**Background**
Technical colleges and robotics clubs want a small six-axis desktop robot arm on which students learn programming, pick-and-place and how a robot is driven. Industrial arms are too dear and too closed. The buyers have ordinary benches and hand tools.

**Goals**
- Carry 0.5 kg, gripper included, with its centre up to 90 mm from the wrist axis and 10 mm off the tool axis.
- Reach at least 380 mm from the base axis to the wrist axis, at shoulder height.
- Turn every axis at 200°/s. Base, forearm roll and tool ±180°, shoulder ±100°, elbow ±115°, wrist ±150° before a gripper is fitted.
- Return to a taught point within ±0.5 mm.
- Let students see how motion reaches the main joints.
- After a stop or a power cut, come to rest within 1 s and not drop.

**Constraints**
- 60 arms a year. Making cost up to €1,200 each, without the control cabinet.
- Base within 330 x 330 mm; arm at most 12 kg, so that one person can carry it.
- It stands unfixed for introductory lessons at reduced speed and reach. Benches may be drilled for the full rating.
- Dry, heated rooms, 15 to 30 °C, for hours at a stretch.
- The control cabinet is built separately and its circuits are still open. It offers 24 V and 48 V DC, 360 W in all, through one cable with a 37-pin D-sub.
- Existing grippers have a hub bored 8 mm, 6 mm deep, with a clamping screw.
- The maker is a small equipment firm with lathes, mills, saws, several kinds of 3D printer and an assembly bench. Suppliers offer sheet work, moulding, casting, extrusion, welding, coating, circuit boards and catalogue drive parts.

The designer's answer:

**What the payload asks of each joint**

The worst pose is the arm level and straight. I take links of 221 and 222 mm, so the wrist axis lies 443 mm out and the payload 533 mm. The payload asks 4.9 N x 0.533 m = 2.6 N m of the shoulder. The links add an estimated 7.6, which makes 10.2 N m. The elbow needs about 3.3 N m, of which 4.9 N x 0.312 m = 1.5 is payload. Wrist and roll each need 4.9 N x 0.09 m = 0.44 N m, and the tool 0.05 N m. The base lifts nothing, but stopping an estimated 0.39 kg m² from 200°/s in 0.5 s takes 2.7 N m.

**Keeping the heavy motors off the arm**

A geared motor at each joint is the simplest layout. At the elbow, though, a 0.68 kg motor would add 0.68 x 9.81 x 0.221 = 1.5 N m to the shoulder. Precise strain wave reducers on three axes would also use up most of the cost target. So I use steppers and timing belts. The shoulder motor lies in the turret, and the elbow motor lies on the shoulder axis, where its weight has almost no lever. The last belts run in the open for the students.

For the shoulder I aim at about 14.5:1. One belt stage from a 14-tooth pinion would take 203 teeth of 5 mm pitch, a wheel 323 mm across. Two stages, 14 to 36 and 14 to 79 teeth, give 14.5:1 with a drum of 129 mm. The elbow has 14 to 32 and 14 to 58, which is 9.5:1. The wrist has 20 to 72 twice, 13:1. The base motor stands on the plate behind the turret and drives 106 teeth on the turret's foot from 12, 8.8:1.

The roll motor gives 0.28 N m at rated current and could not hold 0.44 directly, so it has a 5.18:1 planetary gearbox. The tool motor drives directly.

**Torque in hand**

At the driver currents chosen, with 4% lost per belt and 10% in the gearbox:

- Base: 2.2 N m steady, 3 peak, against 2.7 for the stop.
- Shoulder: 14 steady, 20 peak, against 10.2 held and an estimated 12.8 in a stop.
- Elbow: 7 and 8, against 3.3.
- Roll: 0.95 and 1.3, against 0.44.
- Wrist: 1.2 and 2, against 0.44.
- Tool: 0.1 and 0.14, against 0.05.

At 200°/s the shoulder motor turns at 200 / 6 x 14.51 = 484 rpm, so it and the elbow motor run on 48 V. The others run on 24 V. The torques listed are holding torques, which fall with speed. The base has only a tenth in hand, so its stop has to be worked out at speed; the brief's 1 s allows a longer ramp.

**A motor inside the shoulder bearing**

The elbow motor measures 74 mm across its corners. A thin 6816 bearing with an 80 mm bore lets it sit inside the journal, and the large cap that covers it is that journal. On the other side a hollow pivot runs in a 6805 bearing. The fork cheeks stand 72 mm apart. Near the axis the arm is 70 mm wide, so it swings between them to ±115°.

Each last belt at shoulder and elbow passes two idlers, one fixed and one on a screw-driven slider, which wrap it round the small pinion. At 14 N m the shoulder belt puts an estimated 370 N on an idler, 14 mm from the cheek. In an 8 mm stainless stud that is 370 x 14 / 50.3 = 103 MPa. At the 20 N m peak it is 147, against about 190 MPa where 303 steel yields; the belt's set tension has still to be added.

**Twenty-six printed pieces, not twenty-six moulds**

There are 26 different plastic pieces. Even at €2,000 a mould, that is €52,000 over 60 arms, or €870 each in the first year. Milled aluminium would double the weight of the same shapes. So they are filament-printed. Links are split along their axis or built from cheeks, and mostly lie flat on the bed. Bearing seats then stand upright and loads run along the layers. Bearing seats are bored or milled 0.06 mm tight, dowel holes are reamed, and the cap's journal is turned.

The shoulder motor loses about 9.5 W. At an estimated 3 K/W with its fan it runs 29 K above the room, 59 °C on a 30 °C day. PLA softens there, so the prints are PETG. A second fan draws air past the elbow motor. Two aluminium bars spread the shoulder motor's screws over the warm plastic.

Aluminium is kept for the base plate, pivots, roll shaft, motor plates, sliders, bushes and rollers. Countershafts and idler studs are turned from stainless steel, and the tool spindle from free-cutting steel.

**Folding the wrist back past its own shaft**

Near ±150° the corner of the wrist's nose points at the countershaft that feeds the wrist belt. The corner sweeps a radius of 47.5 mm. The shaft lies 51 mm from the wrist axis and is 5.9 mm thick there, which leaves 0.6 mm. The bare wrist therefore reaches ±165° on nominal sizes; the prints' tolerances have yet to be set against that gap.

**A small plate that must sometimes be screwed down**

The ring bearing, 200 mm across with a 144 mm opening, carries the arm and lets the harness rise through the middle. The plate is 295 x 289 mm. Level to the front and loaded, the centre of mass is an estimated 98 mm out, and the soles of the front feet end at 100 mm.

A plate at the 330 mm limit would move the feet up to 41 mm forward and give 8.5 kg x 9.81 x 0.043 m = 3.6 N m against tipping, payload included. Turning at 200°/s pulls outward with 12.7 N at 273 mm height, 3.5 N m, and stopping the shoulder adds 1.6: 2.6 from the arm's inertia, less 7.3 N x 0.141 m because the falling arm also presses the base down. The larger plate would tip too. I keep the small one and add four M5 threads for screws through the bench. Threads alone wouldn't keep a student from running the loose arm at full reach and speed. So an inductive switch under the plate looks at one of the steel bench screws from 0.5 mm, a quarter of its range. Without its signal the controller holds the arm to the limits for unfixed use. It can't see the other three screws, which the teacher must check.

**Leads through the joints, and finding home**

Twenty-four of the 37 ways feed the motors. A connector board on the plate spreads them out. Most leads run under the ring bearing, are clamped, and rise through the turret. Those for the arm leave it in a spiral wrap and go on through hollow shoulder and elbow pivots with 19 mm bores and a 10 mm bore in the roll shaft. The roll motor's lead loops outside the elbow's tail, and the tool's leads loop outside the forearm.

Each joint has a Hall switch. On five axes a magnet strip covers one side of the travel, so the switch also tells which way home lies. The tool has a single magnet.

**Stopping on current, holding on brakes**

Six brakes would add cost and weight, so I first ask the cabinet for three things: a 0.5 s ramp, a 24 V rail that keeps standing current in the motors, and a standby supply. The shoulder then holds 1.9 x 1.5/2.8 x 14.5 = 14.8 N m against 10.2.

That stops the arm but doesn't keep it up for good. Shoulder, elbow, roll and wrist need spring-applied brakes that close after the ramp; their room, weight, heat and price have to be worked out. The tool needs one too, unless its motor's detent torque holds 0.05 N m. The upper arm must grow for the roll motor's brake, since that motor's back swings past it with 80 - 76 = 4 mm to spare.

**Closing it up, and opening it again**

The turret is filled first: fan, motor, first belt. Saddle, countershaft and far cheek follow. The upper arm, with its motor inside, is pushed into the far bearing, the shoulder belt is looped on, and the belt cheek and large cap close the joint. The turret then goes on the plate. Wrist, forearm and elbow body are closed round one another and hung between the upper cheeks.

Belts are tensioned last, when every shaft has both bearings. Pivots and the countershafts' belt-side ends have a sliding fit, and the large cap comes off together with its cheek. So a cheek comes off by hand for a new shoulder or elbow belt. A hatch opens the turret.

**Check against the brief**

- Payload: without brakes and the longer upper arm, static torque is met on every axis by calculation; to be reworked with them, and tested.
- Reach: met, 443 mm.
- Speed: to be tested under load.
- Ranges: met on nominal sizes. Base, roll and tool ±180°, shoulder ±115°, elbow at least ±130°, bare wrist ±165°. A gripper 30 mm across meets the forearm at about ±128°.
- Repeatability: to be tested. The gearbox's 15 arcmin of play alone is 0.39 mm at 90 mm from the roll axis. Play in the base belt has to be worked out too: 0.1 mm would give 0.1 x 443 / 84 = 0.53 mm at the wrist axis.
- Visible drives: met for the last belts. The first stages of shoulder and elbow are hidden and need windows, which aren't in the model yet. Open belts can also nip fingers, and keeping fingers out is missed. Clear covers have to pass the elbow's tail, which swings just over the idler studs, and the upper arm at both ends of its travel. Their shape and fixing have to be worked out together with the longer upper arm.
- Stop: the 0.5 s ramp is to be tested. Not dropping is missed in a long power cut: the standby supply gives about ten minutes, then the arm falls. It must be folded before it is switched off.
- Cost: not costed; to be priced with the brakes before release. Printing, catalogue steppers and belts, and leaving out encoders serve it; the brakes work against it.
- Base size: met, 295 x 289 mm.
- Mass: estimated at 8 kg without brakes; to be weighed.
- Unfixed use: an estimated 90°/s, while the shoulder needs under 6 N m; to be tested. Full load, reach and speed need the bench screws. The aluminium plate runs on past the switch's face, so it is also to be tested that the switch gives no signal with its screw out.
- Room temperature: 59 °C at the shoulder motor by estimate, before its brake's coil adds heat; to be tested with the brake. PETG softens at about 75 °C; its creep under the screws, and the heat of the other five motors, must be calculated first.
- Cabinet: plug met, with a 37-pin D-sub. At peak torque and full speed the joints take 34 N m x 3.49 rad/s = 120 W of the 360, before the motors' losses. The ramp, hold rail and standby supply are asked for, but no answer is in.
- Grippers: met. The shaft has a 6 mm long flat. Its bearing is pressed on 8.009 mm, where a hub bored exactly 8 mm would need light reaming, so in front of the bearing the shaft is turned to 8 - 0.01 = 7.99 mm.

I have yet to draw the brakes with the longer upper arm, the belt covers and the windows into the model below. No arm goes to a school before all are in.

design.py (build123d, millimetres) builds the pieces and their assembly, and ends with product, the parts list, where each made piece names the folder of its shop programs. Its other words: bodies: what moves as one, the first standing still; joins: how the copies of a body hold; joints: a tree, each at 0 in the pose drawn; couples: gears, screws, belts and cables; cables: drawn only; order: each copy with the way it comes from, and how far; show: about six seconds of the product at work; yearly: how many are made in a year; spec: the ratings, loads, sizes and flows of such a product; drives: what moves each axis; tools: tool points with their payload. Part 1 of 4:

FILE: design.py
"""Printed six-axis desktop arm: six steppers, seven timing belts, Hall home switches."""
import functools
import math
from collections import defaultdict

from build123d import *


# Each link is drawn in its own frame: Z along the link, Y along its hinge (the belts run on -Y), X across.
# ---------------------------------------------------------------- axes and pose
SHOULDER_Z, UPPER_LEN, FORE_LEN, FORE_OFFSET, TOOL_LEN = 273, 221, 222, 6, 48
YAW, LEAN, ELBOW_BEND, WRIST_BEND = 32.5, 31.5, -140.5, -71
BASE = Location()
TURRET = Rot(0, 0, YAW)
UPPER = TURRET * Pos(0, 0, SHOULDER_Z) * Rot(0, LEAN, 0)
FORE = UPPER * Pos(0, FORE_OFFSET, UPPER_LEN) * Rot(0, ELBOW_BEND, 0)
WRIST = FORE * Pos(0, 0, FORE_LEN) * Rot(0, WRIST_BEND, 0)


def square(side, u=0, v=0):
    return [(u + i * side / 2, v + j * side / 2) for i in (-1, 1) for j in (-1, 1)]


def pair(u, v):
    return [(-u, v), (u, v)]


def polar(r, *angles):
    return [(r * math.cos(math.radians(a)), r * math.sin(math.radians(a))) for a in angles]


DIAGONALS = (45, 135, 225, 315)
CENTRE = [(0, 0)]

# ---------------------------------------------------------------- standard parts
CLEAR = {3: 3.4, 4: 4.5}
HEAD_D = {3: 5.5, 4: 7}
COUNTERBORE = {3: 6.4, 4: 8.4}
NUT_AF, NUT_H = {3: 5.5, 4: 7}, {3: 2.4, 4: 3.2}
INSERT_LEN = {3: 5, 4: 6}
BEARINGS = {  # bore, outside, width, inner ring's rim
    "608": (8, 22, 7, 12.5), "623": (3, 10, 4, 5.2), "624": (4, 13, 5, 6.9), "685": (5, 11, 5, 6.9), "688": (8, 16, 5, 10.6),
    "698": (8, 19, 6, 11.5), "6802": (15, 24, 5, 17.9), "6803": (17, 26, 5, 19.9), "6805": (25, 37, 7, 28.8), "6816": (80, 100, 10, 86)}
NEMA = {  # side, screw square, pilot, shaft, shaft length, corner
    14: (35, 26, 22, 5, 20, 3.5), 17: (42, 31, 22, 5, 24, 4), 23: (56.4, 47.14, 38.1, 8, 21, 4)}
NEMA23_FLANGE, NEMA23_NOTCH = 5, 18.3
T5 = (5, 0.425, 1.25, 3.0, 1.8, 1.0)  # pitch, pitch line over the tips, groove depth, top and bottom width, belt's back
GT2, GT2_TOOTH = (2, 0.254, 0.8, 1.2, 1.2, 0.65), (0.555, 0.75)  # the groove's floor is a half round; radius and height of the belt's tooth
MAGNET_D, MAGNET_H, MAGNET_SEAT = 4, 2, 4.1
FLAT = 0.5  # depth of the flats that set screws bear on
KEYSEAT, KEYWAY, KEY_FIT = {2: 1.2, 3: 1.8}, {2: 1, 3: 1.4}, 0.016  # DIN 6885 keys, by width: depth in the shaft and in the hub; seats are P9
DOWEL_D, DOWEL_LEN, DOWEL_DEPTH = 4, 16, 10  # two ISO 2338 dowels locate each joint between prints
TIGHT, SLIP = -0.03, 0.02  # their reamed holes: in the piece that keeps them, and in the one that comes off
CORE_DRILL, CORE_BEYOND = {3: 2.5, 4: 3.3, 5: 4.2}, 2.5  # for taps
REAMED = 0.03  # play of a wheel on its shaft
CLIP_T, CLIP_GROOVE = 0.7, 6
SLEEVE_EDGE, SHAFT_EDGE, CABLE_EDGE = 0.3, 0.4, 0.8  # chamfers
# The roll and tool motors sit rigidly on shafts with bearings of their own. So each plate's pilot is bored from its milled edge, and its floor
# is milled from the axis of the bearing seats; across, the plate finds its place on slots. They are then 0.06 out of line at most: 18 N on the
# tool motor's shaft (25 allowed), 39 N on the gearbox's (100 allowed).
MOTOR_PLATE, PLATE_RADIUS, PILOT_PLAY = (53, 35, 6.35), 2, 0.02  # of the roll and tool motors, screwed down on its edge
EDGE_STOCK, PLATE_PLAY, PLATE_FLOAT = 0.3, 0.5, 0.8
EDGE_SCREW_X, EDGE_THREAD, EDGE_SEAT = 23.5, 7.5, -MOTOR_PLATE[1] / 2 - 6
PRESS, JOURNAL_FIT = 0.06, 0.009  # interference: in a bored print, and of a shaft that is pressed into its bearing
JOURNAL_PLAY = 0.01  # pivots and countershafts push into their bearings, so that a cheek comes off by hand for a new belt
SMALL_WASHER = (4.3, 8, 0.5)
MARK_W, MARK_DEPTH = 1, 0.8
TIE_W, TIE_T, TIE_POST = 2.5, 1, 6  # cable ties, and the posts that they bind the harness to

# ---------------------------------------------------------------- base
FOOT_D, FOOT_H, FOOT_INSET = 28, 11, 29
PLATE_W, PLATE_FRONT, PLATE_BACK, PLATE_T, PLATE_CORNER = 295, -117, 172, 6.35, 18
PLATE_TOP = FOOT_H + PLATE_T
FEET = pair(PLATE_W / 2 - FOOT_INSET, PLATE_FRONT + FOOT_INSET) + pair(PLATE_W / 2 - FOOT_INSET, PLATE_BACK - FOOT_INSET)
KEY_HOLE, KEY_HOLE_D = (0, -74), 18  # the turret is turned until a screw of the fork or the inner ring stands over it
BENCH_HOLES = pair(75, -55) + pair(75, 55)  # M5, under the ring bearing, for screws from below
BENCH_SWITCH, BENCH_SWITCH_GAP = (8, 40, 8), 0.5  # under the plate, its end looks at the last bench screw: width, length, height
BENCH_SWITCH_AT = (BENCH_HOLES[-1][0], BENCH_HOLES[-1][1] + 2.5 + BENCH_SWITCH_GAP, FOOT_H - BENCH_SWITCH[2])
BENCH_SWITCH_HOLES = [(0, 18), (0, 32)]
BENCH_SWITCH_SCREWS = [(BENCH_SWITCH_AT[0] + x, BENCH_SWITCH_AT[1] + y) for x, y in BENCH_SWITCH_HOLES]
BENCH_LEAD_HOLE, BENCH_LEAD_HOLE_D = (69.5, 144.5), 8  # under the connector board
SPARE_HOLES = [(-128, 126), (-128, 156)]
RING_D, RING_SPLIT, RING_BORE, RING_T, RING_LIFT = 200, 173, 144, 8.5, 5.5
RING_Z = PLATE_TOP + RING_LIFT
RING_TOP = RING_Z + RING_T
RING_OUTER_SCREWS, RING_INNER_SCREWS = polar(93.5, *DIAGONALS), polar(78, *DIAGONALS)
LUG_SEAT = PLATE_TOP + 4  # under the heads of the M4 screws that hold the bracket, the cable bridge and the connector cover on the plate
DRIVE_ANGLE, DRIVE_R, DRIVE_FACE = 108, 124, 55  # base motor, behind the turret
DRIVE = Rot(0, 0, DRIVE_ANGLE)
BRACKET_SCREWS = [(x, y) for x in (131, 143) for y in (-32, 32)]
BRIDGE_Y, BRIDGE_TOP = 52, 26.8  # harness clamp under the turret
BRIDGE_SCREWS = pair(24, BRIDGE_Y)
TUNNEL_W, TUNNEL_H, PAD_Y, PAD_T = 32, 3.5, (38, 44), 3
BOARD_AT, BOARD_W, BOARD_D, BOARD_T, BOARD_LIFT = (42.5, 147), 76, 44, 1.6, 5  # connector board
BOARD_HOLES, BOARD_HOLE_D = pair(33.5, -17.5) + pair(33.5, 3.5), 3.2
DSUB_HOLES = pair(31.75, BOARD_D / 2 - 4.94)  # 37-pin D-sub, right-angled
SOCKET_X, MOTOR_SOCKET_Y, SENSOR_SOCKET_Y = [8.31 * (k - 2.5) for k in range(6)], -2.5, -17
TURRET_FAN_SOCKET, FAN_SOCKET = pair(33.5, -7)
COVER_Y, COVER_TOP, COVER_WALL = (106, PLATE_BACK), 52, 2.4
COVER_SCREWS = [(BOARD_AT[0] + x, y) for x, y in pair(34, 114)]

# ---------------------------------------------------------------- turret and fork
TURRET_R, TURRET_WALL, TURRET_FLOOR, SEAM_Z = 79, 4, 4, 149
BASE_TEETH, BASE_BELT_Z, BASE_TEETH_Z = 106, (33.5, 43.5), (32.6, 47)
LEDGE_R, LEDGE_T, FORK_SCREW_R = 64.5, 6, 70
SADDLE_SCREWS = polar(FORK_SCREW_R, -20, 0, 20, 160, 180, 200)
SADDLE_DOWELS, FORK_DOWELS = polar(FORK_SCREW_R, 10, 190), pair(41, 157)
CHEEK_ANGLES, CHEEK_SCREW_R, CHEEK_NUT_Z = (45, 90, 135), 68.5, 163.5  # the heads pass the ring bearing's bore
HATCH_W, HATCH_Z, HATCH_TAB, HATCH_T, HATCH_OPEN, HATCH_CATCH = 62, (64, 127), (36, 134), 2.4, 58, -60
HATCH_ARMS_Z = (89, 105)
MOTOR2_Z, MOTOR2_FACE, MOTOR2_TRAVEL, BULKHEAD_T = 97, 38, 2, 6
IDLER2_AT, BULKHEAD_TOP = (14, 132.5), 139
# A jack screw holds the motor down against its belt. Its head stands open in the saddle's trough, where the short leg of a 3 mm key turns it
# under the drum of the assembled arm; the motor's four screws are eased through the holes in the turret's wall.
JACK_AT, JACK_BOSS_Z, JACK_NUT_Z, JACK_LEN = (-10, 30), (128, SEAM_Z), 130, 50  # the saddle backs the boss
CLAMP_BAR, CLAMP_BAR_R = (14, 61, 2.28), 5  # two bars spread the motor's screws over the bulkhead, at 2.5 MPa
CLAMP_HOLES = [(0, side * NEMA[23][1] / 2) for side in (-1, 1)]
# A fan draws from under the ring bearing and blows at the motor; the air leaves by the saddle. At 3 K/W and 9.5 W the motor runs 29 K over the room.
TURRET_FAN_AT, TURRET_FAN_Z, HARNESS_R = (0, -40), RING_TOP + 7, 16
BULKHEAD_VENTS, TROUGH_VENTS = [(25 * k, 51) for k in (-1, 0, 1)], [(0, 9 * k) for k in range(-2, 3)]
BELT2A_Y, BELT2B_Y = (49, 59), (-30, -14)
COUNTER2_Z, COUNTER2_BEARINGS = 180, (-37, 67)  # the bearings' inner faces
WHEEL2_TEETH, WHEEL2_FACE, WHEEL2_LEN, WHEEL2_PIN_Y, WHEEL2_FLATS = 36, 60.5, 20, 44.5, 12
PIN_D, PIN_HOLE = 3, 2.98
GAP = 36  # inner faces of all cheeks
HEAD_R, NECK_HALF, NECK_R = 64.5, 44.5, 58
DOME = [(140, 79, 79), (165, 78.8, 79), (190, 77.5, 79), (215, 75.5, 80), (240, 73.5, 83), (265, 71.5, 87),
        (290, 68, 90), (315, 62, 90), (340, 52, 90)]  # z, crown, radius of the cheek's section
CROSS_SCREWS = [(57, 158.5, 50, 20), (45, 170, 60, 30)]  # x, z, seat, length
SADDLE_TOP, SADDLE_RIM, SADDLE_SEAT, TROUGH_R = 185, 155, 154, 15.5
ZERO_HOLE_Z, ACCESS_SQUARE, NECK_HOLE, INDEX_HOLE = 333, 52, (25, 219), (43.5, 309)
RIDGE = [(314, 1, 60, 61.5), (338, 16, 47, 58)]  # pointer on a cheek's crown: z, half width, foot and crest
SHOULDER_CAP_Y, OUTLET_Z = 63.5, (223, 238)
WRAP_D, WRAP_ENTRY, WRAP_WAY = 13, Vector(-77.5, 15, 114), Vector(0.62, -0.6, -0.5).normalized()
WRAP_INSIDE, TIE_SPAN = 20, (WRAP_D + TIE_POST) / 2
WRAP_TIE = Plane(WRAP_ENTRY + WRAP_WAY * (WRAP_INSIDE - 3.5), WRAP_WAY.cross(Vector(WRAP_ENTRY.X, WRAP_ENTRY.Y)), WRAP_WAY)

# ---------------------------------------------------------------- belt idlers, alike at shoulder and elbow
# (5 MPa from the belt's tension alone).
IDLER_X, SLIDER_X, LOCK_X, LOCK_SLOT = -14, 16, 6, (2, 24)
SLIDER_LEN, SLIDER_ROOM, SLIDER_BAR, PUSH_Y = (0, 24), (-2.5, 27.5), 12.7, -43
STUD_D, STUD_COLLAR, STUD_WALL, STUD_THREAD, BUSH_D = 8, 11.112, 4.2, 8.5, 18
IDLER_PROUD, STUD_TIP = 0.4, 2.4  # beyond the belt, and beyond the idlers; the elbow's tail passes just over the tips
PUSH_NUT_X = 29.5
IDLERS2_Z, IDLERS2_FLOOR = 200.5, -60.2
IDLERS3_Z, IDLERS3_FLOOR = 163.5, -55.2
ROLLER_D, ROLLER_BORE, ROLLER_LEN = 19, BEARINGS["624"][1] - 0.01, 2 * BEARINGS["624"][2]  # on the two motor belts
IDLER_FLANGE_D, IDLER_FLANGE_T = 15, 1  # F624 bearings, whose flanges keep the roller between them
ROLLER_RECESS_D, ROLLER_RECESS_DEPTH = IDLER_FLANGE_D + 0.4, IDLER_FLANGE_T + 0.2

# ---------------------------------------------------------------- upper arm
CORE_HALF, CORE_SPLIT, DRUM_R, CORE_TOP, CORE_TOP_HALF = 35, -4, 64.5, 141, 37
SHOULDER_TEETH, SHOULDER_RING_Y, DRUM_RIM_Y, OVERHANG_Z = 79, -10, -12.8, 68
SIDE_STEP_Z = 75  # up to here the sides run clear of the fork's cheeks, whose necks they pass at both ends of the travel
BACK_SCREWS, BACK_SEAT, FLANK_HOLE = [(CORE_SPLIT + y, z) for y, z in pair(5.5, 113)], 37, (18, 70)  # two screws for the clip of a tool's hose
MOTOR3_FACE, MOTOR3_LEN = -12, 56  # the elbow motor lies on the shoulder axis, inside the can
MOTOR3_SCREWS, MOTOR3_SEAT, MOTOR3_SOCKET = square(NEMA[23][1]), -7, 12
STANDOFF_LEN, STANDOFF_THREAD = 70, 12  # the motor's nuts, which carry the can
CAN_FOOT = MOTOR3_FACE - NEMA23_FLANGE
CAN_D, CAN_END, CAN_SEAT = 92, -98, -93.5
CAN_SPIGOT, SPIGOT_PLAY = BEARINGS["6816"][0] + PRESS, 0.06
AIRWAY_R, AIRWAY_W, CAN_VENTS_Y = 36, 22, (-55, -49)  # cooling air, from the gap round the can to the fan
TENSIONER_AT, TENSIONER_TRAVEL, TENSIONER_NUT, TENSIONER_LIFT = (19, 33.5), 8.5, -8.6, 2.5  # on the first elbow belt
TENSIONER_SLOT = [(TENSIONER_AT[0] - 1.5, TENSIONER_AT[1])]
ARM_TIE = Plane((0, 18.5, 60), (0, 1, 0), (0, 0, 1))
COUNTER3_Z, COUNTER3_BEARING = 106, -13
BELT3A_Y, BELT3B_Y = (-1, 9), (-33.5, -23.5)
CORE_SCREWS, UPPER_BOLTS, LOWER_SCREWS, BLOCK_SCREWS = square(76), pair(21, 131.5), pair(19.5, 93), pair(11, 108)
CORE_SCREW_SEAT, BOLT_SEAT, LOWER_SEAT, BLOCK_SEAT = 21, -53, 50, -52
CORE_DOWELS, CHEEK_DOWELS = pair(36, 80), pair(31, 114)
BLOCK_W, BLOCK_H, BLOCK_BACK = 30, 28, -49.5
BLOCK_DOWELS, BLOCK_DOWEL_LEN, BLOCK_DOWEL_OUT, BLOCK_DOWEL_DEPTH = pair(10.5, 96.5), 8, 3, 4.5
CHEEK_FOOT, CHEEK_HALF, CHEEK_R, CHEEK_Y, CHEEK_EDGE = 70, 36.5, 46, (54.5, 62), 8
FAN_Z, FAN_SIDE, FAN_Y, FAN_SQUARE, FAN_SEAT = 172, 40, (42, 52), 32, 57
FAN_COVER_W, FAN_COVER_Z, FAN_COVER_T = 46, (136, 195), 1.6
FAN_SCREWS, TURRET_FAN_SCREWS = pair(FAN_SQUARE / 2, FAN_Z + FAN_SQUARE / 2), square(FAN_SQUARE, *TURRET_FAN_AT)[::3]
VENT_Z, VENT_PITCH = 168, 5
DUCT, DUCT_Y, DUCT_MOUTH = [(0, 112), (0, 144), (28, 144), (28, 200), (6, 216)], (44.5, 55), (0, 108)  # cable duct in the vented cheek

# ---------------------------------------------------------------- pivots and caps
PIVOT_FLANGE_D, PIVOT_FLANGE_T, PIVOT_BORE, PIVOT_LEN, WRIST_PIVOT_LEN = 40, 4, 19, 8.5, 20
PIVOT_SCREWS = polar(16.5, *DIAGONALS)
CAP_D, CAP_T, CAP_SEAT, CAP_ROOM = 51, 7, 3.8, 33
CAP_SCREWS = polar(20.5, *DIAGONALS)

# ---------------------------------------------------------------- elbow body
ELBOW_Y, ELBOW_RING_Y, ELBOW_TEETH, ELBOW_R = (-CORE_HALF - FORE_OFFSET, CORE_HALF - FORE_OFFSET), -29, 58, 46
TAIL_END, NOSE_END, FORE_R = -66, 80, 29.5
ELBOW_ROWS = [(TAIL_END, 24.5, -23.5, 24, 4), (-61, 29, -25.5, 26.5, 7), (-52, 32, -26.3, 27.5, 9), (-40, 35, -26.3, 27.5, 8),
              (-28, 40.5, -26.3, 27.5, 5), (-14, 46.5, -26.3, 27.5, 3), (0, 48.5, -26.3, 27.5, 3), (14, 46.5, -26.3, 27.5, 3),
              (28, 40.5, -26.3, 27.5, 6), (42, 34.5, -27.3, 28, 14), (56, 31, -28.5, 28.8, 23), (68, 29.6, -29.3, 29.4, 27),
              (NOSE_END, FORE_R, -FORE_R, FORE_R, 28.5)]  # z, half height, sides, corner radius
LUG_AT, LUG_R, LUG_Y = (-58, -15), 6.5, (-24, 26)
SHELL_SEAT = 18  # heads and nuts of the M3x40 cross screws
ELBOW_SCREWS = [(pair(26.5, -51) + pair(26, 48.5) + [LUG_AT], SHELL_SEAT, 40), (pair(22.5, 70.5), 15.5, 35)]  # places, seats, length
ELBOW_DOWELS, NOSE_LINE, NOSE_RELIEF = [(-23.5, 59.5), (32, -28)], (7.5, 76.2), (55, -24)
MOTOR4_FACE, GEARBOX_D, GEARBOX_LEN, GEARBOX_SHAFT, GEARBOX_OUT = -39, 36, 27.5, 8, 20  # the roll motor's planetary gearbox
GEARBOX_FACE, GEARBOX_SCREWS, GEARBOX_THREAD = MOTOR4_FACE + GEARBOX_LEN, polar(14, *DIAGONALS), 6
ROLL_START, ROLL_SOCKET_END, ROLL_SETS = -4.5, 10, (-0.5, 5.5)
ROLL_BEARINGS, ROLL_BORE, ROLL_WINDOW, ROLL_MAGNET_Z = {"6802": 38, "6803": 70}, 10, (17, 33), 58
ROLL_SEATS = {"6802": (37.8, 43), "6803": (70, 75.2)}  # milled 0.06 tight; the housing between the bearings takes the thrust both ways
ROLL_FLANGE_D, ROLL_FLANGE_T, ROLL_COLLAR_D, ROLL_GROOVE = 43, 4, 19.6, (14.3, 1.1)  # groove for a DIN 471 circlip, size 15
ROLL_NECK_D, ROLL_WAIST_D = 14.9, 16.8  # the bearings pass over neck and waist to their seats
ROLL_HOUSING_D, ROLL_LIP_D, ELBOW_ROOM_Z = 21.5, 22.8, (-18, 35)  # the circlip's lugs sweep 21.5 inside the lip
ROLL_SCREWS = polar(16.5, *DIAGONALS)

# ---------------------------------------------------------------- forearm
FORE_START, ARM_GAP, NEAR_ARM, NEAR_BOSS, FAR_ARM = 81, 28, -35, -46, 38
FORE_ROWS = [(FORE_START, FORE_R, -FORE_R, FORE_R, 28.5), (101, FORE_R, -30.5, 29.7, 27), (121, FORE_R, -33, 31, 22.5),
             (141, FORE_R, -34.6, 34, 16), (161, FORE_R, NEAR_ARM, 37, 9), (181, FORE_R, NEAR_ARM, FAR_ARM, 4.5),
             (201, FORE_R, NEAR_ARM, FAR_ARM, 3), (FORE_LEN, FORE_R, NEAR_ARM, FAR_ARM, 3)]
CROTCH_R, ARM_END_R = (52, 42.5), 30
MOTOR5_Z, MOTOR5_FACE, MOTOR5_SEAT, LEAD_HOLE_Z = 126, -15, -19, 100
COUNTER5_Z = 171
WHEEL_FLOOR, WHEEL_R, WHEEL_TEETH, WHEEL_T, WHEEL_HUB, WHEEL_SET, WHEEL_NUT_R = -30.5, 24, 72, 10, 17, 13, 5
BELT5A_Y, BELT5B_Y, IDLER5_AT, IDLER5_TRAVEL = (-38.3, -32.3), (40, 46), (-15, 190), 13
IDLER5_SLOT = [(IDLER5_AT[0] + 4, IDLER5_AT[1])]
FORE_SCREWS = [(pair(25, 120), -30.5, 25, 60), (pair(25, 157), NEAR_ARM, 30.5, 70)]  # places, seat, nut, length
FORE_DOWELS, PIN_MARKS, TIE_NOTCHES = [(-18, 97), (19, 165.5)], [(-8, 165), (7, 175.5)], (147.5, 205)
TOOL_DUCT_D, TOOL_DUCT_BEND = 4.2, 8  # the tool's wires cross from the far arm to the belt arm, and enter the wrist through its pivot
TOOL_DUCT = [(-32, 32, 188.5), (-19, 24, 173), (-19, 9, 165), (-19, -12, 165), (-25, -26, 178), (-25, -31.5, 187), (-24.5, -31.5, 208),
             (-21, -41, 219), (-13, -41, FORE_LEN)]
TIE_SCREW, TIE_SEAT, IDLER5_NUT, SENSOR_WAY_R = [(0, 159.5)], 35.5, 33.5, 2.25
PULLEY5_Y, KEY5, FLANGE5_T, FLANGE5_R, FLANGE5_TURN = (35, 39, 47), (3, 8), 5.5, 16, 26
PULLEY5_BORE = BEARINGS["6805"][0] - 0.1  # the pulley is pushed on at 55 C, and stays tight on its pivot beside the warm tool motor
FLANGE5_SCREWS = polar(FLANGE5_R, *(a + FLANGE5_TURN for a in DIAGONALS))

# ---------------------------------------------------------------- wrist
BARREL_R, BARREL_SIDE_R, BARREL_HALF, NOSE_D, NOSE_LEN = 40, 33.5, 27, 53, 41
WRIST_SCREWS = pair(30.5, -9.5) + pair(30.5, 9.5)
WRIST_DOWELS = pair(25, 22)
MOTOR6_FACE, MOTOR6_LEN = 4, 34
SPINDLE_Z, SPINDLE_D, SPINDLE_COLLAR, SPINDLE_SET_Z, SPINDLE_MAGNET_Z, SPINDLE_BEARING = 11, 16, 29, 16, 24, 31
SPINDLE_SEAT = (SPINDLE_BEARING, SPINDLE_BEARING + BEARINGS["688"][2] + 0.2)  # with end room, so that both halves close over the bearing

# ---------------------------------------------------------------- home sensors
SENSOR_W, SENSOR_D, SENSOR_T, SENSOR_SHIFT = 20, 12, 1, -2  # the Hall switch is the board's origin, the plug is on -Y
SENSOR_HOLES, SENSOR_HOLE_D = pair(7, SENSOR_SHIFT), 2.4
# A magnet strip covers one side of each axis's travel: the switch tells on which side the axis stands, and the strip's end is home.
# The tool has no leads to wind up, and homes on a disc magnet.
# The switches are sure to close at 6.8 mT. The strips (Br 0.24 T) lie 2.9, 2.1, 2.1, 2.9 and 3.3 from their elements, and give 14, 21, 21, 11 and 12 mT.
STRIP_W, STRIP_T, STRIP_PLAY, ROLL_STRIP = 3, 2, 0.1, (4, 1.5)
SENSOR_SUNK, PLUG_TRACK = 2.8, (11, 1.2)  # at shoulder and elbow the board's screws lie flush with the cheek, and its plug runs in a track: width, depth
HOME_R = {1: 50, 2: 45, 3: 35, 4: (ROLL_WAIST_D + ROLL_STRIP[1]) / 2, 5: 26}
HOME_ARC = {1: (90 - YAW, 180), 2: (90, 120), 3: (90, 135), 4: (90, 180), 5: (-65, 170)}  # where the strip begins, and its sweep
HOME5_X, HOME5_Z = polar(HOME_R[5], HOME_ARC[5][0])[0]
SENSOR_SEAT = {
    1: Plane((0, HOME_R[1], BRIDGE_TOP), (-1, 0, 0), (0, 0, 1)),
    2: Plane((0, GAP + SENSOR_SUNK, SHOULDER_Z + HOME_R[2]), (1, 0, 0), (0, -1, 0)),
    3: Plane((0, GAP + SENSOR_SUNK, UPPER_LEN + HOME_R[3]), (1, 0, 0), (0, -1, 0)),
    4: Plane((0, 14.5, ROLL_MAGNET_Z), (1, 0, 0), (0, -1, 0)),
    5: Plane((HOME5_X, ARM_GAP + 4, FORE_LEN + HOME5_Z), (-HOME5_Z, 0, HOME5_X), (0, -1, 0)),
    6: Plane((0, -14.5, SPINDLE_MAGNET_Z), (-1, 0, 0), (0, 1, 0))}

# ================================================================ features
X, Y, Z = Vector(1, 0, 0), Vector(0, 1, 0), Vector(0, 0, 1)
ON_FLOOR = (Align.CENTER, Align.CENTER, Align.MIN)


def station(axis, at):
    """The sketch plane square to an axis: (y, z) along X, (x, z) along Y, (x, y) along Z."""
    return Plane.YZ.offset(at) if axis is X else Plane.XZ.offset(-at) if axis is Y else Plane.XY.offset(at)


def run(sketch, axis, start, end, mode=Mode.ADD):
    extrude(sketch, amount=abs(end - start), dir=axis * math.copysign(1, end - start), mode=mode)


def bore(axis, d, start, end, at=CENTRE, lead=0, mode=Mode.SUBTRACT):
    """Round holes from start to end, with a lead-in chamfer at the start."""
    with BuildSketch(station(axis, start)) as mouths:
        with Locations(*at):
            Circle(d / 2)
    run(mouths.sketch, axis, start, end, mode)
    if lead:
        inward = axis * math.copysign(1, end - start)
        with Locations(*[Plane(station(axis, start).from_local_coords(p), z_dir=inward) for p in at]):
            Cone(d / 2 + lead, d / 2, lead, align=ON_FLOOR, mode=Mode.SUBTRACT)


def boss(axis, d, start, end, at=CENTRE):
    bore(axis, d, start, end, at, mode=Mode.ADD)


def block(xs, ys, zs, mode=Mode.ADD):
    with Locations((sum(xs) / 2, sum(ys) / 2, sum(zs) / 2)):
        Box(*(abs(b - a) for a, b in (xs, ys, zs)), mode=mode)


def pocket(xs, ys, zs):
    block(xs, ys, zs, Mode.SUBTRACT)


def slots(axis, width, travel, start, end, at, angle=0):
    with BuildSketch(station(axis, start)) as mouths:
        with Locations(*at):
            SlotCenterToCenter(travel, width, rotation=angle)
    run(mouths.sketch, axis, start, end, Mode.SUBTRACT)


def screw_holes(axis, d, outside, seat, end, at, head=None):
    """Counterbored clearance holes."""
    bore(axis, head or COUNTERBORE[d], outside, seat, at)
    bore(axis, CLEAR[d], seat, end, at)


def nut_traps(axis, d, outside, seat, end, at):
    with BuildSketch(station(axis, outside)) as traps:
        with Locations(*at):
            RegularPolygon(NUT_AF[d] / 2 + 0.15, 6, major_radius=False, rotation=90)
    run(traps.sketch, axis, outside, seat, Mode.SUBTRACT)
    bore(axis, CLEAR[d], seat, end, at)


def insert_holes(axis, d, mouth, way, at, beyond=2):
    bore(axis, d + 1, mouth, mouth + way * (INSERT_LEN[d] + beyond), at)


def dowel_holes(axis, fit, mouth, way, at):
    bore(axis, DOWEL_D + fit, mouth, mouth + way * DOWEL_DEPTH, at, lead=0.3)


def tapped_holes(axis, d, mouth, way, depth, at=CENTRE):
    """Blind threads; the core hole runs on to the drill's point."""
    core, floor = CORE_DRILL[d], mouth + way * (depth + CORE_BEYOND)
    bore(axis, d, mouth, mouth + way * depth, at)
    bore(axis, core, mouth, floor, at)
    with Locations(*[Plane(station(axis, floor).from_local_coords(p), z_dir=axis * way) for p in at]):
        Cone(core / 2, 0, 0.3 * core, align=ON_FLOOR, mode=Mode.SUBTRACT)


def bearing_seat(number, mouth, way, at=CENTRE, axis=Y):
    bore(axis, BEARINGS[number][1] - PRESS, mouth, mouth + way * BEARINGS[number][2], at, lead=0.5)


def pivot_seat(face, inside, screw_len, lead=0.5):
    """Recess for a pivot's flange in a link's side, with its screws from inside."""
    way = math.copysign(1, inside - face)
    bore(Y, PIVOT_FLANGE_D + 0.2, face, face + way * PIVOT_FLANGE_T, lead=lead)
    bore(Y, PIVOT_BORE, face, inside)
    screw_holes(Y, 3, inside + way, face + way * (screw_len + 0.2), face, PIVOT_SCREWS)


def cap_seat(face, way, z, bearing_face):
    """Pivot bearing on a cheek's inner face, the cable room behind it, and the cap's inserts."""
    bearing_seat("6805", bearing_face, way, [(0, z)])
    bore(Y, CAP_ROOM, bearing_face, face + way, [(0, z)])
    insert_holes(Y, 3, face, -way, [(x, z + v) for x, v in CAP_SCREWS], beyond=1)


def sensor_seat(axis_number, depth):
    with BuildSketch(SENSOR_SEAT[axis_number]) as pilots:
        with Locations(*SENSOR_HOLES):
            Circle(0.9)
    extrude(pilots.sketch, amount=-6.2, mode=Mode.SUBTRACT)
    if depth:
        with BuildSketch(SENSOR_SEAT[axis_number]) as room:
            with Locations((0, SENSOR_SHIFT)):
                RectangleRounded(SENSOR_W + 1, SENSOR_D + 1, 1)
            with Locations((0, SENSOR_SHIFT - SENSOR_D / 2)):
                Rectangle(7, 12)
        extrude(room.sketch, amount=depth, mode=Mode.SUBTRACT)


def magnet_seat(axis, face, way, at):
    bore(axis, MAGNET_SEAT, face, face + way * MAGNET_H, [at])


def home_arc(axis_number, axis, start, end, width, mode=Mode.ADD, beyond=0):
    """A home strip's arc, lengthened by beyond degrees at its far end."""
    first, sweep = HOME_ARC[axis_number]
    with BuildSketch(station(axis, start)) as arc:
        with BuildLine():
            rims = [polar(HOME_R[axis_number] + side * width / 2, first, first + sweep / 2, first + sweep + beyond) for side in (-1, 1)]
            for rim in rims:
                ThreePointArc(*rim)
            for end_of_rim in (0, -1):
                Line(rims[0][end_of_rim], rims[1][end_of_rim])
        make_face()
    run(arc.sketch, axis, start, end, mode)


def home_groove(axis_number, axis, face, way):
    home_arc(axis_number, axis, face, face + way * STRIP_T, STRIP_W + 2 * STRIP_PLAY, Mode.SUBTRACT, 1)


def plug_track(axis_number, face):
    """A shallow ring inside the home strip, which clears the sensor's plug and wires."""
    width, depth = PLUG_TRACK
    with BuildSketch(station(Y, face)) as track:
        Circle(HOME_R[axis_number] - 1)
        Circle(HOME_R[axis_number] - 1 - width, mode=Mode.SUBTRACT)
    run(track.sketch, Y, face, face - depth, Mode.SUBTRACT)


def zero_mark(face, zs):
    """The line by which a joint is set to zero, on a link's side."""
    way = math.copysign(1, face)
    pocket((-MARK_W / 2, MARK_W / 2), (face - way * MARK_DEPTH, face + way * 2), zs)


def tip_radius(form, teeth):
    return teeth * form[0] / (2 * math.pi) - form[1]


def toothed(form, teeth, axis, start, end, hole=0):
    """A ring of timing-belt teeth."""
    depth, top, bottom = form[2:5]
    tip, flare = tip_radius(form, teeth), (top - bottom) / 2 / depth * 0.4
    with BuildSketch(station(axis, start)) as ring:
        Circle(tip)
        with PolarLocations(tip, teeth):
            if form is GT2:
                SlotOverall(2 * depth, top, mode=Mode.SUBTRACT)
            else:
                Polygon((-depth, bottom / 2), (-depth, -bottom / 2), (0.4, -top / 2 - flare), (0.4, top / 2 + flare), align=None, mode=Mode.SUBTRACT)
        if hole:
            Circle(hole / 2, mode=Mode.SUBTRACT)
    run(ring.sketch, axis, start, end)


def loft_rows(rows):
    sections = []
    for z, half, y0, y1, r in rows:
        with BuildSketch(Plane.XY.offset(z)) as section:
            with Locations((0, (y0 + y1) / 2)):
                RectangleRounded(2 * half, y1 - y0, r)
        sections.append(section.sketch.face())
    loft(sections)


def keep_side(side, y=0):
    split(bisect_by=station(Y, y), keep=Keep.BOTTOM if side > 0 else Keep.TOP)


def tie_loop(plane, grow, width, mode=Mode.ADD):
    """The outline round the harness and the post beside it, which lies along the plane's X."""
    large, small = WRAP_D / 2 + grow, TIE_POST / 2 + grow
    (u, v), = polar(1, math.degrees(math.acos((large - small) / TIE_SPAN)))
    with BuildSketch(plane) as loop:
        with BuildLine():
            ThreePointArc((large * u, large * v), (-large, 0), (large * u, -large * v))
            ThreePointArc((TIE_SPAN + small * u, small * v), (TIE_SPAN + small, 0), (TIE_SPAN + small * u, -small * v))
            for side in (-1, 1):
                Line((large * u, side * large * v), (TIE_SPAN + small * u, side * small * v))
        make_face()
    extrude(loop.sketch, amount=width / 2, both=True, mode=mode)


def tie_post(plane, start, end):
    with Locations(plane.location * Pos(TIE_SPAN, 0, start)):
        Cylinder(TIE_POST / 2, end - start, align=ON_FLOOR)


def idler_slots(z, floor, spot_x):
    """Bush of the fixed idler, slider and push screw in a belt cheek."""
    slots(Y, 13, 41, -90, floor, [(3, z)])
    bore(Y, CLEAR[4], floor, -GAP, [(IDLER_X, z)])
    bore(Y, BUSH_D - PRESS, -GAP, floor + STUD_WALL, [(IDLER_X, z)], lead=0.5)
    slots(Y, CLEAR[4], LOCK_SLOT[1] - LOCK_SLOT[0], floor, -GAP, [(sum(LOCK_SLOT) / 2, z)])
    slots(Y, STUD_D + 0.4, 7, -GAP, floor + STUD_WALL, [(SLIDER_X, z)])
    pocket(SLIDER_ROOM, (-GAP, -GAP - SLIDER_BAR), (z - SLIDER_BAR / 2 - 0.2, z + SLIDER_BAR / 2 + 0.2))
    pocket((PUSH_NUT_X - 0.2, PUSH_NUT_X + NUT_H[4]), (-GAP, PUSH_Y - 4.3), (z - 3.65, z + 3.65))
    screw_holes(X, 4, 70, spot_x, SLIDER_LEN[1], [(PUSH_Y, z)])


# ================================================================ base
def turned_by(points, angle):
    return [tuple(Vector(*p).rotate(Axis.Z, angle))[:2] for p in points]


PLATE_M4 = FEET + SPARE_HOLES + RING_OUTER_SCREWS + turned_by(BRACKET_SCREWS, DRIVE_ANGLE) + BRIDGE_SCREWS + COVER_SCREWS
PLATE_M3 = [(BOARD_AT[0] + x, BOARD_AT[1] + y) for x, y in BOARD_HOLES]


def make_base_plate():
    with BuildPart() as plate:
        with BuildSketch(Plane.XY.offset(FOOT_H)):
            with Locations((0, (PLATE_FRONT + PLATE_BACK) / 2)):
                RectangleRounded(PLATE_W, PLATE_BACK - PLATE_FRONT, PLATE_CORNER)
        extrude(amount=PLATE_T)
        bore(Z, 5, PLATE_TOP, FOOT_H, BENCH_HOLES)
        bore(Z, 4, PLATE_TOP, FOOT_H, PLATE_M4)
        bore(Z, 3, PLATE_TOP, FOOT_H, PLATE_M3 + BENCH_SWITCH_SCREWS)
        bore(Z, BENCH_LEAD_HOLE_D, PLATE_TOP, FOOT_H, [BENCH_LEAD_HOLE])
        bore(Z, KEY_HOLE_D, PLATE_TOP, FOOT_H, [KEY_HOLE])
    return plate.part


def make_motor_bracket():  # slides on its slots to tension the base belt
    side, screws, pilot = NEMA[17][:3]
    front, back, half, wall = DRIVE_R - side / 2 - 2, DRIVE_R + side / 2 + 5, side / 2 + 5, 4
    with BuildPart() as bracket:
        with BuildSketch(station(Y, -half)):
            Polygon((DRIVE_R - 1, PLATE_TOP), (back, PLATE_TOP), (back, DRIVE_FACE), (front, DRIVE_FACE), (front, DRIVE_FACE - wall),
                    (DRIVE_R - 8, DRIVE_FACE - 7), (DRIVE_R - 1, DRIVE_FACE - 16), align=None)
        extrude(amount=-2 * half)
        block((DRIVE_R - 1, back), (-39, 39), (PLATE_TOP, LUG_SEAT))
        pocket((front, back - wall), (wall - half, half - wall), (PLATE_TOP, DRIVE_FACE - wall))
        bore(Z, pilot + 0.4, DRIVE_FACE, DRIVE_FACE - wall, [(DRIVE_R, 0)], lead=0.5)
        bore(Z, CLEAR[3], DRIVE_FACE, DRIVE_FACE - wall, square(screws, DRIVE_R))
        slots(Z, CLEAR[4], 4, LUG_SEAT, PLATE_TOP, BRACKET_SCREWS)
    return bracket.part


def make_cable_bridge():  # presses a foam pad on the harness and carries the base's home sensor
    front, back, sides = PAD_Y[0], BRIDGE_Y + 8, (-TUNNEL_W / 2, TUNNEL_W / 2)
    with BuildPart() as bridge:
        with BuildSketch(Plane.XY.offset(PLATE_TOP)):
            with Locations((0, (front + back) / 2)):
                RectangleRounded(62, back - front, 4)
        extrude(amount=BRIDGE_TOP - PLATE_TOP)
        pocket(sides, (front, back), (PLATE_TOP, PLATE_TOP + TUNNEL_H))
        pocket(sides, PAD_Y, (PLATE_TOP, PLATE_TOP + TUNNEL_H + PAD_T))
        screw_holes(Z, 4, BRIDGE_TOP, LUG_SEAT, PLATE_TOP, BRIDGE_SCREWS)
        sensor_seat(1, 0)
    return bridge.part


def make_connector_cover():
    x, (front, back), width = BOARD_AT[0], COVER_Y, BOARD_W + 7
    with BuildPart() as cover:
        with BuildSketch(Plane.XY.offset(PLATE_TOP)):
            with Locations((x, (front + back) / 2)):
                RectangleRounded(width, back - front, 3)
        extrude(amount=COVER_TOP - PLATE_TOP)
        chamfer(cover.faces().sort_by(Axis.Z)[-1].edges(), 1.2)
        pocket((x - width / 2 + COVER_WALL, x + width / 2 - COVER_WALL), (front + COVER_WALL, back - COVER_WALL), (PLATE_TOP, COVER_TOP - COVER_WALL))
        boss(Z, 12.5, PLATE_TOP, COVER_TOP - COVER_WALL, COVER_SCREWS)
        screw_holes(Z, 4, COVER_TOP, LUG_SEAT, PLATE_TOP, COVER_SCREWS)
        pocket((x - 35.5, x + 35.5), (back - COVER_WALL, back), (PLATE_TOP, PLATE_TOP + 20.5))  # 37-pin D-sub, shell size DC
        pocket((x - 26, x + 26), (front, front + COVER_WALL), (PLATE_TOP, PLATE_TOP + 9))  # harness
        pocket((x - width / 2, x - width / 2 + COVER_WALL), (front + 17, front + 23), (PLATE_TOP, COVER_TOP - 6))  # base motor's lead
    return cover.part


def make_connector_board():
    with BuildPart() as board:
        with BuildSketch():
            Rectangle(BOARD_W, BOARD_D)
            with Locations(*BOARD_HOLES, *DSUB_HOLES):
                Circle(BOARD_HOLE_D / 2, mode=Mode.SUBTRACT)
        extrude(amount=BOARD_T)
    return board.part


def make_sensor_board():
    with BuildPart() as board:
        with BuildSketch():
            with Locations((0, SENSOR_SHIFT)):
                Rectangle(SENSOR_W, SENSOR_D)
            with Locations(*SENSOR_HOLES):
                Circle(SENSOR_HOLE_D / 2, mode=Mode.SUBTRACT)
        extrude(amount=SENSOR_T)
    return board.part


# ================================================================ turret and fork
@functools.cache
def hatch_skin(play, beyond=0):
    """The hatch's curved plate, grown by play."""
    with BuildPart() as skin:
        with BuildSketch(station(Y, -TURRET_R - 2)) as outline:
            with Locations((0, sum(HATCH_Z) / 2)):
                RectangleRounded(HATCH_W + 2 * play, HATCH_Z[1] - HATCH_Z[0] + 2 * play, 6 + play)
            with Locations((0, HATCH_TAB[1] - 8)):
                RectangleRounded(HATCH_TAB[0] + 2 * play, 16 + 2 * play, 3 + play)
        extrude(amount=-20)
        bore(Z, 2 * (TURRET_R + beyond), RING_TOP, SEAM_Z, mode=Mode.INTERSECT)
        bore(Z, 2 * (TURRET_R - HATCH_T), RING_TOP, SEAM_Z)
    return skin.part


def make_turret():
    tip, inside, floor, ledge = tip_radius(T5, BASE_TEETH), TURRET_R - TURRET_WALL, RING_TOP + TURRET_FLOOR, SEAM_Z - LEDGE_T
    (low, high), back = BASE_TEETH_Z, MOTOR2_FACE + BULKHEAD_T
    (jack_x, jack_y), cheek_screws = JACK_AT, polar(CHEEK_SCREW_R, *CHEEK_ANGLES, *(-a for a in CHEEK_ANGLES))
    with BuildPart() as turret:
        with BuildSketch(Plane.XZ):
            Polygon((HARNESS_R, RING_TOP), (tip + 0.6, RING_TOP), (tip + 0.6, low), (tip - 2, low), (tip - 2, high), (tip - 1.3, high), (tip - 1.3, high + 2),
                    (TURRET_R, high + 3), (TURRET_R, SEAM_Z - 0.4), (TURRET_R - 0.4, SEAM_Z), (LEDGE_R, SEAM_Z), (LEDGE_R, ledge - 2),
                    (inside, ledge - 13), (inside, high + 3), (inside - 2, high), (inside - 2, floor), (HARNESS_R + 2, floor), (HARNESS_R, floor - 2), align=None)
        revolve(axis=Axis.Z)
        block((-63, 63), (MOTOR2_FACE, back), (floor, MOTOR2_Z + 33))  # motor bulkhead
        block((jack_x - 6, IDLER2_AT[0] + 9), (MOTOR2_FACE, back), (MOTOR2_Z, BULKHEAD_TOP))
        bore(Y, 19, MOTOR2_FACE, back, BULKHEAD_VENTS)
        with BuildSketch(station(Z, RING_TOP)):  # the fan's pad
            with Locations(TURRET_FAN_AT):
                RectangleRounded(FAN_SIDE + 2, FAN_SIDE + 2, 4)
        extrude(amount=TURRET_FAN_Z - RING_TOP)
        bore(Z, FAN_SIDE - 2, RING_TOP, TURRET_FAN_Z, [TURRET_FAN_AT])
        insert_holes(Z, 3, TURRET_FAN_Z, -1, TURRET_FAN_SCREWS)
        block((jack_x - 6, jack_x + 6), (jack_y - 6.5, MOTOR2_FACE), JACK_BOSS_Z)
        bore(Z, CLEAR[4], *JACK_BOSS_Z, [JACK_AT])
        pocket((jack_x - 3.65, jack_x + 3.65), (jack_y - 6.5, jack_y + 4.2), (JACK_NUT_Z - 0.3, JACK_NUT_Z + NUT_H[4]))
        pocket((IDLER2_AT[0], IDLER2_AT[0] + 16), (BELT2A_Y[0] - 1, BELT2A_Y[1] + 2), (ledge - 4, SEAM_Z))  # the belt passes the ledge
        slots(Y, NEMA[23][2] + 0.3, MOTOR2_TRAVEL, MOTOR2_FACE, back, [(0, MOTOR2_Z)], 90)  # pressed down, the motor tensions its belt
        slots(Y, CLEAR[4], MOTOR2_TRAVEL, MOTOR2_FACE, back, square(NEMA[23][1], 0, MOTOR2_Z), 90)
        bore(Y, COUNTERBORE[4], TURRET_R, back + 1, square(NEMA[23][1], 0, MOTOR2_Z))
        boss(Y, 11, back, BELT2A_Y[0] - 1, [IDLER2_AT])
        boss(Y, 11, BELT2A_Y[1] + 1, inside, [IDLER2_AT])
        boss(Y, 6.8, back, BELT2A_Y[0], [IDLER2_AT])
        boss(Y, 6.8, BELT2A_Y[1], inside, [IDLER2_AT])
        screw_holes(Y, 4, TURRET_R, inside - 1, back, [IDLER2_AT])
        insert_holes(Y, 4, MOTOR2_FACE, 1, [IDLER2_AT], beyond=0)
        for side in (-1, 1):  # ribs for the hatch's catches
            block((side * HATCH_OPEN / 2, side * (HATCH_OPEN / 2 + 4)), (-70, HATCH_CATCH), (floor, HATCH_ARMS_Z[1] + 3))
        add(hatch_skin(0.35, 1), mode=Mode.SUBTRACT)
        pocket((-HATCH_OPEN / 2, HATCH_OPEN / 2), (-TURRET_R, HATCH_CATCH), (MOTOR2_Z - HATCH_OPEN / 2, MOTOR2_Z + HATCH_OPEN / 2))
        insert_holes(Z, 3, SEAM_Z, -1, SADDLE_SCREWS)
        dowel_holes(Z, TIGHT, SEAM_Z, -1, SADDLE_DOWELS)
        screw_holes(Z, 3, RING_TOP, ledge, SEAM_Z, cheek_screws, head=6)
        insert_holes(Z, 4, RING_TOP, 1, RING_INNER_SCREWS, beyond=5)
        for angle, (x, y) in zip(DIAGONALS, RING_INNER_SCREWS):
            with Locations(Location((x, y, high + 3.5), angle)):
                Box(4, 5.5, 2, mode=Mode.SUBTRACT)
        with Locations(Plane(WRAP_ENTRY, z_dir=WRAP_WAY)):
            Cylinder(WRAP_D / 2 + 0.2, 44, mode=Mode.SUBTRACT)
        tie_post(WRAP_TIE, -12.5, 4.5)
        home_groove(1, Z, RING_TOP, 1)
        toothed(T5, BASE_TEETH, Z, low, high, hole=2 * tip - 5)
    return turret.part


def make_hatch():
    edge, (low, high) = HATCH_OPEN / 2, HATCH_ARMS_Z
    with BuildPart() as hatch:
        add(hatch_skin(0))
        with BuildSketch(Plane.XY.offset(low)):  # snap arms, 0.7 deep; their sloped backs let go when a blade prises the hatch
            Polygon((edge - 1.6, -72.4), (edge - 0.3, -72), (edge - 0.3, HATCH_CATCH - 0.1), (edge + 0.7, HATCH_CATCH + 0.35), (edge + 0.7, HATCH_CATCH + 1.2),
                    (edge - 0.7, HATCH_CATCH + 5), (edge - 1.6, HATCH_CATCH + 5), align=None)
            mirror(about=Plane.YZ)
        extrude(amount=high - low)
    return hatch.part


def under_trough(half_width, start, end):
    """The undersides of the saddle and the belt cheek are hollow"""
    with BuildSketch(station(Y, start)) as hollow:
        Polygon((0, SEAM_Z), (half_width, SEAM_Z), (half_width, 170), (19, 170), (19, 160), (0, 160), align=None)
        mirror(about=Plane.YZ)
    run(hollow.sketch, Y, start, end, Mode.SUBTRACT)


def make_fork_saddle():
    with BuildPart() as saddle:
        with BuildSketch(station(Y, -GAP)):
            with BuildLine():
                Polyline((-TURRET_R - 1, SADDLE_RIM), (-TURRET_R - 1, SEAM_Z), (TURRET_R + 1, SEAM_Z), (TURRET_R + 1, SADDLE_RIM))
                ThreePointArc((TURRET_R + 1, SADDLE_RIM), (0, SADDLE_TOP), (-TURRET_R - 1, SADDLE_RIM))
            make_face()
            with Locations((0, COUNTER2_Z + 10)):
                SlotCenterToCenter(20, 2 * TROUGH_R, rotation=90, mode=Mode.SUBTRACT)
        extrude(amount=-2 * GAP)
        bore(Z, 2 * TURRET_R, SEAM_Z, SADDLE_TOP + 1, mode=Mode.INTERSECT)
        for x in (-52, 52):
            pocket((x - 4, x + 4), (-8, 8), (SEAM_Z, SADDLE_TOP))
        screw_holes(Z, 3, SADDLE_TOP, SADDLE_SEAT, SEAM_Z, SADDLE_SCREWS, head=6)
        under_trough(46, 12 - GAP, GAP - 12)
        dowel_holes(Z, SLIP, SEAM_Z, 1, SADDLE_DOWELS)
        bore(Z, CLEAR[4] + 0.5, SEAM_Z, SADDLE_TOP, [JACK_AT])  # the motor's jack screw passes here
        slots(Z, 6, 14, SEAM_Z, COUNTER2_Z, TROUGH_VENTS)
        for side in (-1, 1):
            insert_holes(Y, 3, side * GAP, -side, [p for x, z, _, _ in CROSS_SCREWS for p in pair(x, z)], beyond=3)
            dowel_holes(Y, TIGHT, side * GAP, -side, FORK_DOWELS)
    return saddle.part

@functools.cache
def fork_cheek():
    """The far cheek's domed skin, with the screws that both cheeks have."""
    neck_x = NECK_HALF + NECK_R
    neck_z = SHOULDER_Z - math.sqrt((HEAD_R + NECK_R) ** 2 - neck_x ** 2)
    throat = Vector(0, SHOULDER_Z) + Vector(neck_x, neck_z - SHOULDER_Z) * (HEAD_R / (HEAD_R + NECK_R))
    hem = Vector(neck_x, neck_z) + Vector(*polar(NECK_R, 250)[0])
    with BuildPart() as cheek:
        for z, crown, radius in DOME:
            with BuildSketch(Plane.XY.offset(z)):
                with BuildLine():
                    half = math.sqrt(radius ** 2 - (radius - crown + 22) ** 2)
                    ThreePointArc((-half, 22), (0, crown), (half, 22))
                    Line((half, 22), (-half, 22))
                make_face()
        loft()
        with BuildSketch(station(Y, 0)):
            with BuildLine():
                ThreePointArc((-throat.X, throat.Y), (0, SHOULDER_Z + HEAD_R), throat)
                for side in (-1, 1):
                    ThreePointArc((side * throat.X, throat.Y), (side * NECK_HALF, neck_z), (side * hem.X, hem.Y))
                Polyline((-hem.X, hem.Y), (-hem.X, SEAM_Z), (hem.X, SEAM_Z), hem)
            make_face()
        extrude(amount=-2 * TURRET_R, mode=Mode.INTERSECT)
        dome = cheek.faces().filter_by(GeomType.BSPLINE).sort_by(SortBy.AREA)[-1]
        fillet([e for e in dome.edges() if e.center().Z > SEAM_Z + 20], 4)
        with BuildPart():
            for z, half, foot, crest in RIDGE:
                with BuildSketch(Plane.XY.offset(z)):
                    Polygon((-half, GAP + 4), (half, GAP + 4), (half, foot), (0, crest), (-half, foot), align=None)
            loft()
            bore(Y, 2 * HEAD_R - 0.2, GAP, TURRET_R, [(0, SHOULDER_Z)], mode=Mode.INTERSECT)
        keep_side(1, GAP)
        dowel_holes(Y, SLIP, GAP, 1, FORK_DOWELS)
        for x, z, seat, _ in CROSS_SCREWS:
            screw_holes(Y, 3, TURRET_R, seat, GAP, pair(x, z))
        bore(Z, CLEAR[3], SEAM_Z, CHEEK_NUT_Z + 6, polar(CHEEK_SCREW_R, *CHEEK_ANGLES))
        for angle, (x, y) in zip(CHEEK_ANGLES, polar(CHEEK_SCREW_R + 4.6, *CHEEK_ANGLES)):
            with Locations(Location((x, y, CHEEK_NUT_Z), angle)):
                Box(16, NUT_AF[3] + 0.3, NUT_H[3] + 0.2, align=ON_FLOOR, mode=Mode.SUBTRACT)
        bore(Y, 4, TURRET_R, GAP, [(0, ZERO_HOLE_Z)])
    return cheek.part


def make_far_fork_cheek():
    inner = COUNTER2_BEARINGS[1]
    with BuildPart() as cheek:
        add(fork_cheek())
        with BuildSketch(station(Y, GAP)):  # room for the shoulder wheel
            with Locations((0, COUNTER2_Z - 20)):
                SlotCenterToCenter(40, 66, rotation=90)
        extrude(amount=GAP - inner + 4, mode=Mode.SUBTRACT)
        bore(Y, BEARINGS["608"][1] - PRESS, inner - 4, inner + BEARINGS["608"][2], [(0, COUNTER2_Z)], lead=0.5)
        bore(Y, 17, inner, TURRET_R + 1, [(0, COUNTER2_Z)])
        with Locations(Plane((0, SHOULDER_CAP_Y - 1.5, SHOULDER_Z), z_dir=Y)):  # a collar blends the cap into the dome
            Cone(CAP_D / 2 + 7, CAP_D / 2 + 1.8, 6.5, align=ON_FLOOR)
        bore(Y, CAP_D + 0.8, TURRET_R, SHOULDER_CAP_Y, [(0, SHOULDER_Z)])
        with Locations(Plane((0, SHOULDER_CAP_Y + 5.5, SHOULDER_Z), z_dir=Y)):
            Cone(CAP_D / 2 + 0.4, CAP_D / 2 + 14, 8, align=ON_FLOOR, mode=Mode.SUBTRACT)
        cap_seat(SHOULDER_CAP_Y, 1, SHOULDER_Z, GAP)
        pocket((-9, 9), (GAP + 10, SHOULDER_CAP_Y - 2.5), (OUTLET_Z[1] - 1, SHOULDER_Z - 10))  # harness, down from the pivot
        with BuildSketch(station(Y, GAP + 10)) as outlet:
            with Locations((0, sum(OUTLET_Z) / 2)):
                Trapezoid(26, OUTLET_Z[1] - OUTLET_Z[0], 78)
            fillet(outlet.vertices(), 2)
        extrude(amount=-40, mode=Mode.SUBTRACT)
        bore(Y, 7.5, TURRET_R, GAP, square(ACCESS_SQUARE, 0, SHOULDER_Z))
        bore(Y, 5, TURRET_R, GAP, [NECK_HOLE])
        slots(Y, 20, 24, GAP, GAP + 14, pair(36, SHOULDER_Z), 90)  # pockets behind the drum
        sensor_seat(2, SENSOR_SUNK)
        pocket((-2, 2), (GAP, GAP + 16), (SHOULDER_Z + 22, SHOULDER_Z + HOME_R[2] - 10))  # its lead, behind the bearing
        pocket((-2, 2), (GAP + 10, GAP + 16), (SHOULDER_Z + 10, SHOULDER_Z + 25))
    return cheek.part


def make_belt_fork_cheek():
    inner = COUNTER2_BEARINGS[0]
    with BuildPart() as cheek:
        add(mirror(fork_cheek(), about=Plane.XZ, mode=Mode.PRIVATE))
        bearing_seat("6816", -GAP, -1, [(0, SHOULDER_Z)])
        bore(Y, CAN_D + 2, -GAP, -TURRET_R, [(0, SHOULDER_Z)])
        bore(Y, BEARINGS["608"][1] - PRESS, -GAP, inner - BEARINGS["608"][2], [(0, COUNTER2_Z)], lead=0.5)
        bore(Y, 17, inner, inner - 9, [(0, COUNTER2_Z)])
        idler_slots(IDLERS2_Z, IDLERS2_FLOOR, NECK_HALF)
        bore(Y, 5, -TURRET_R, -GAP - 12, pair(*NECK_HOLE))
        bore(Y, 4, -TURRET_R, -GAP - 4, [INDEX_HOLE])
        under_trough(33, -GAP, -GAP - 22)
    return cheek.part


def make_shoulder_wheel():
    """Z runs inward from the flange; a dowel through the hub pins it to the countershaft."""
    tip, hub = tip_radius(T5, WHEEL2_TEETH), 12
    with BuildPart() as wheel:
        boss(Z, 2 * tip + 3.6, 0, 1)
        boss(Z, 28, 0, WHEEL2_LEN)
        for side in (-1, 1):
            pocket((side * WHEEL2_FLATS, side * 15), (-15, 15), (hub, WHEEL2_LEN))
        toothed(T5, WHEEL2_TEETH, Z, 1, hub, hole=20)
        bore(Z, 8 + REAMED, WHEEL2_LEN, 0, lead=0.4)
        bore(X, PIN_HOLE, -15, 15, [(0, WHEEL2_FACE - WHEEL2_PIN_Y)])
    return wheel.part


def make_clamp_bar():
    width, length, thick = CLAMP_BAR
    with BuildPart() as bar:
        with BuildSketch():
            RectangleRounded(width, length, CLAMP_BAR_R)
        extrude(amount=thick)
        bore(Z, CLEAR[4], thick, 0, CLAMP_HOLES)
    return bar.part


def make_slider():
    with BuildPart() as slider:
        block(SLIDER_LEN, (-GAP - SLIDER_BAR, -GAP), (-SLIDER_BAR / 2, SLIDER_BAR / 2))
        bore(Y, STUD_D, -GAP, -GAP - SLIDER_BAR, [(SLIDER_X, 0)], lead=0.3)
        bore(Y, 4, -GAP, -GAP - SLIDER_BAR, [(LOCK_X, 0)])
    return slider.part


def make_joint_cap():
    with BuildPart() as cap:
        Cylinder(CAP_D / 2, CAP_T, align=ON_FLOOR)
        chamfer(cap.edges().sort_by(Axis.Z)[-1], 1)
        bore(Z, CAP_ROOM, 0, CAP_T - 2.4)
        screw_holes(Z, 3, CAP_T, CAP_SEAT, 0, CAP_SCREWS, head=5.8)
    return cap.part


# ================================================================ upper arm
def core_outline(y):
    """Drum, flanks and top; the front corner is cut back for the folded forearm."""
    root = polar(DRUM_R, 17)[0]
    with BuildSketch(station(Y, y)) as outline:
        with BuildLine():
            ThreePointArc((-root[0], root[1]), (0, -DRUM_R), root)
            ThreePointArc(root, (46, 74), (CORE_TOP_HALF, CORE_TOP))
            Polyline((CORE_TOP_HALF, CORE_TOP), (-24, CORE_TOP), (-CORE_TOP_HALF, CORE_TOP - 15))
            ThreePointArc((-CORE_TOP_HALF, CORE_TOP - 15), (-46, 74), (-root[0], root[1]))
        make_face()
    return outline.sketch


def back_screw(at):
    bore(X, COUNTERBORE[3], DRUM_R, BACK_SEAT, [at])
    insert_holes(X, 3, BACK_SEAT, -1, [at])
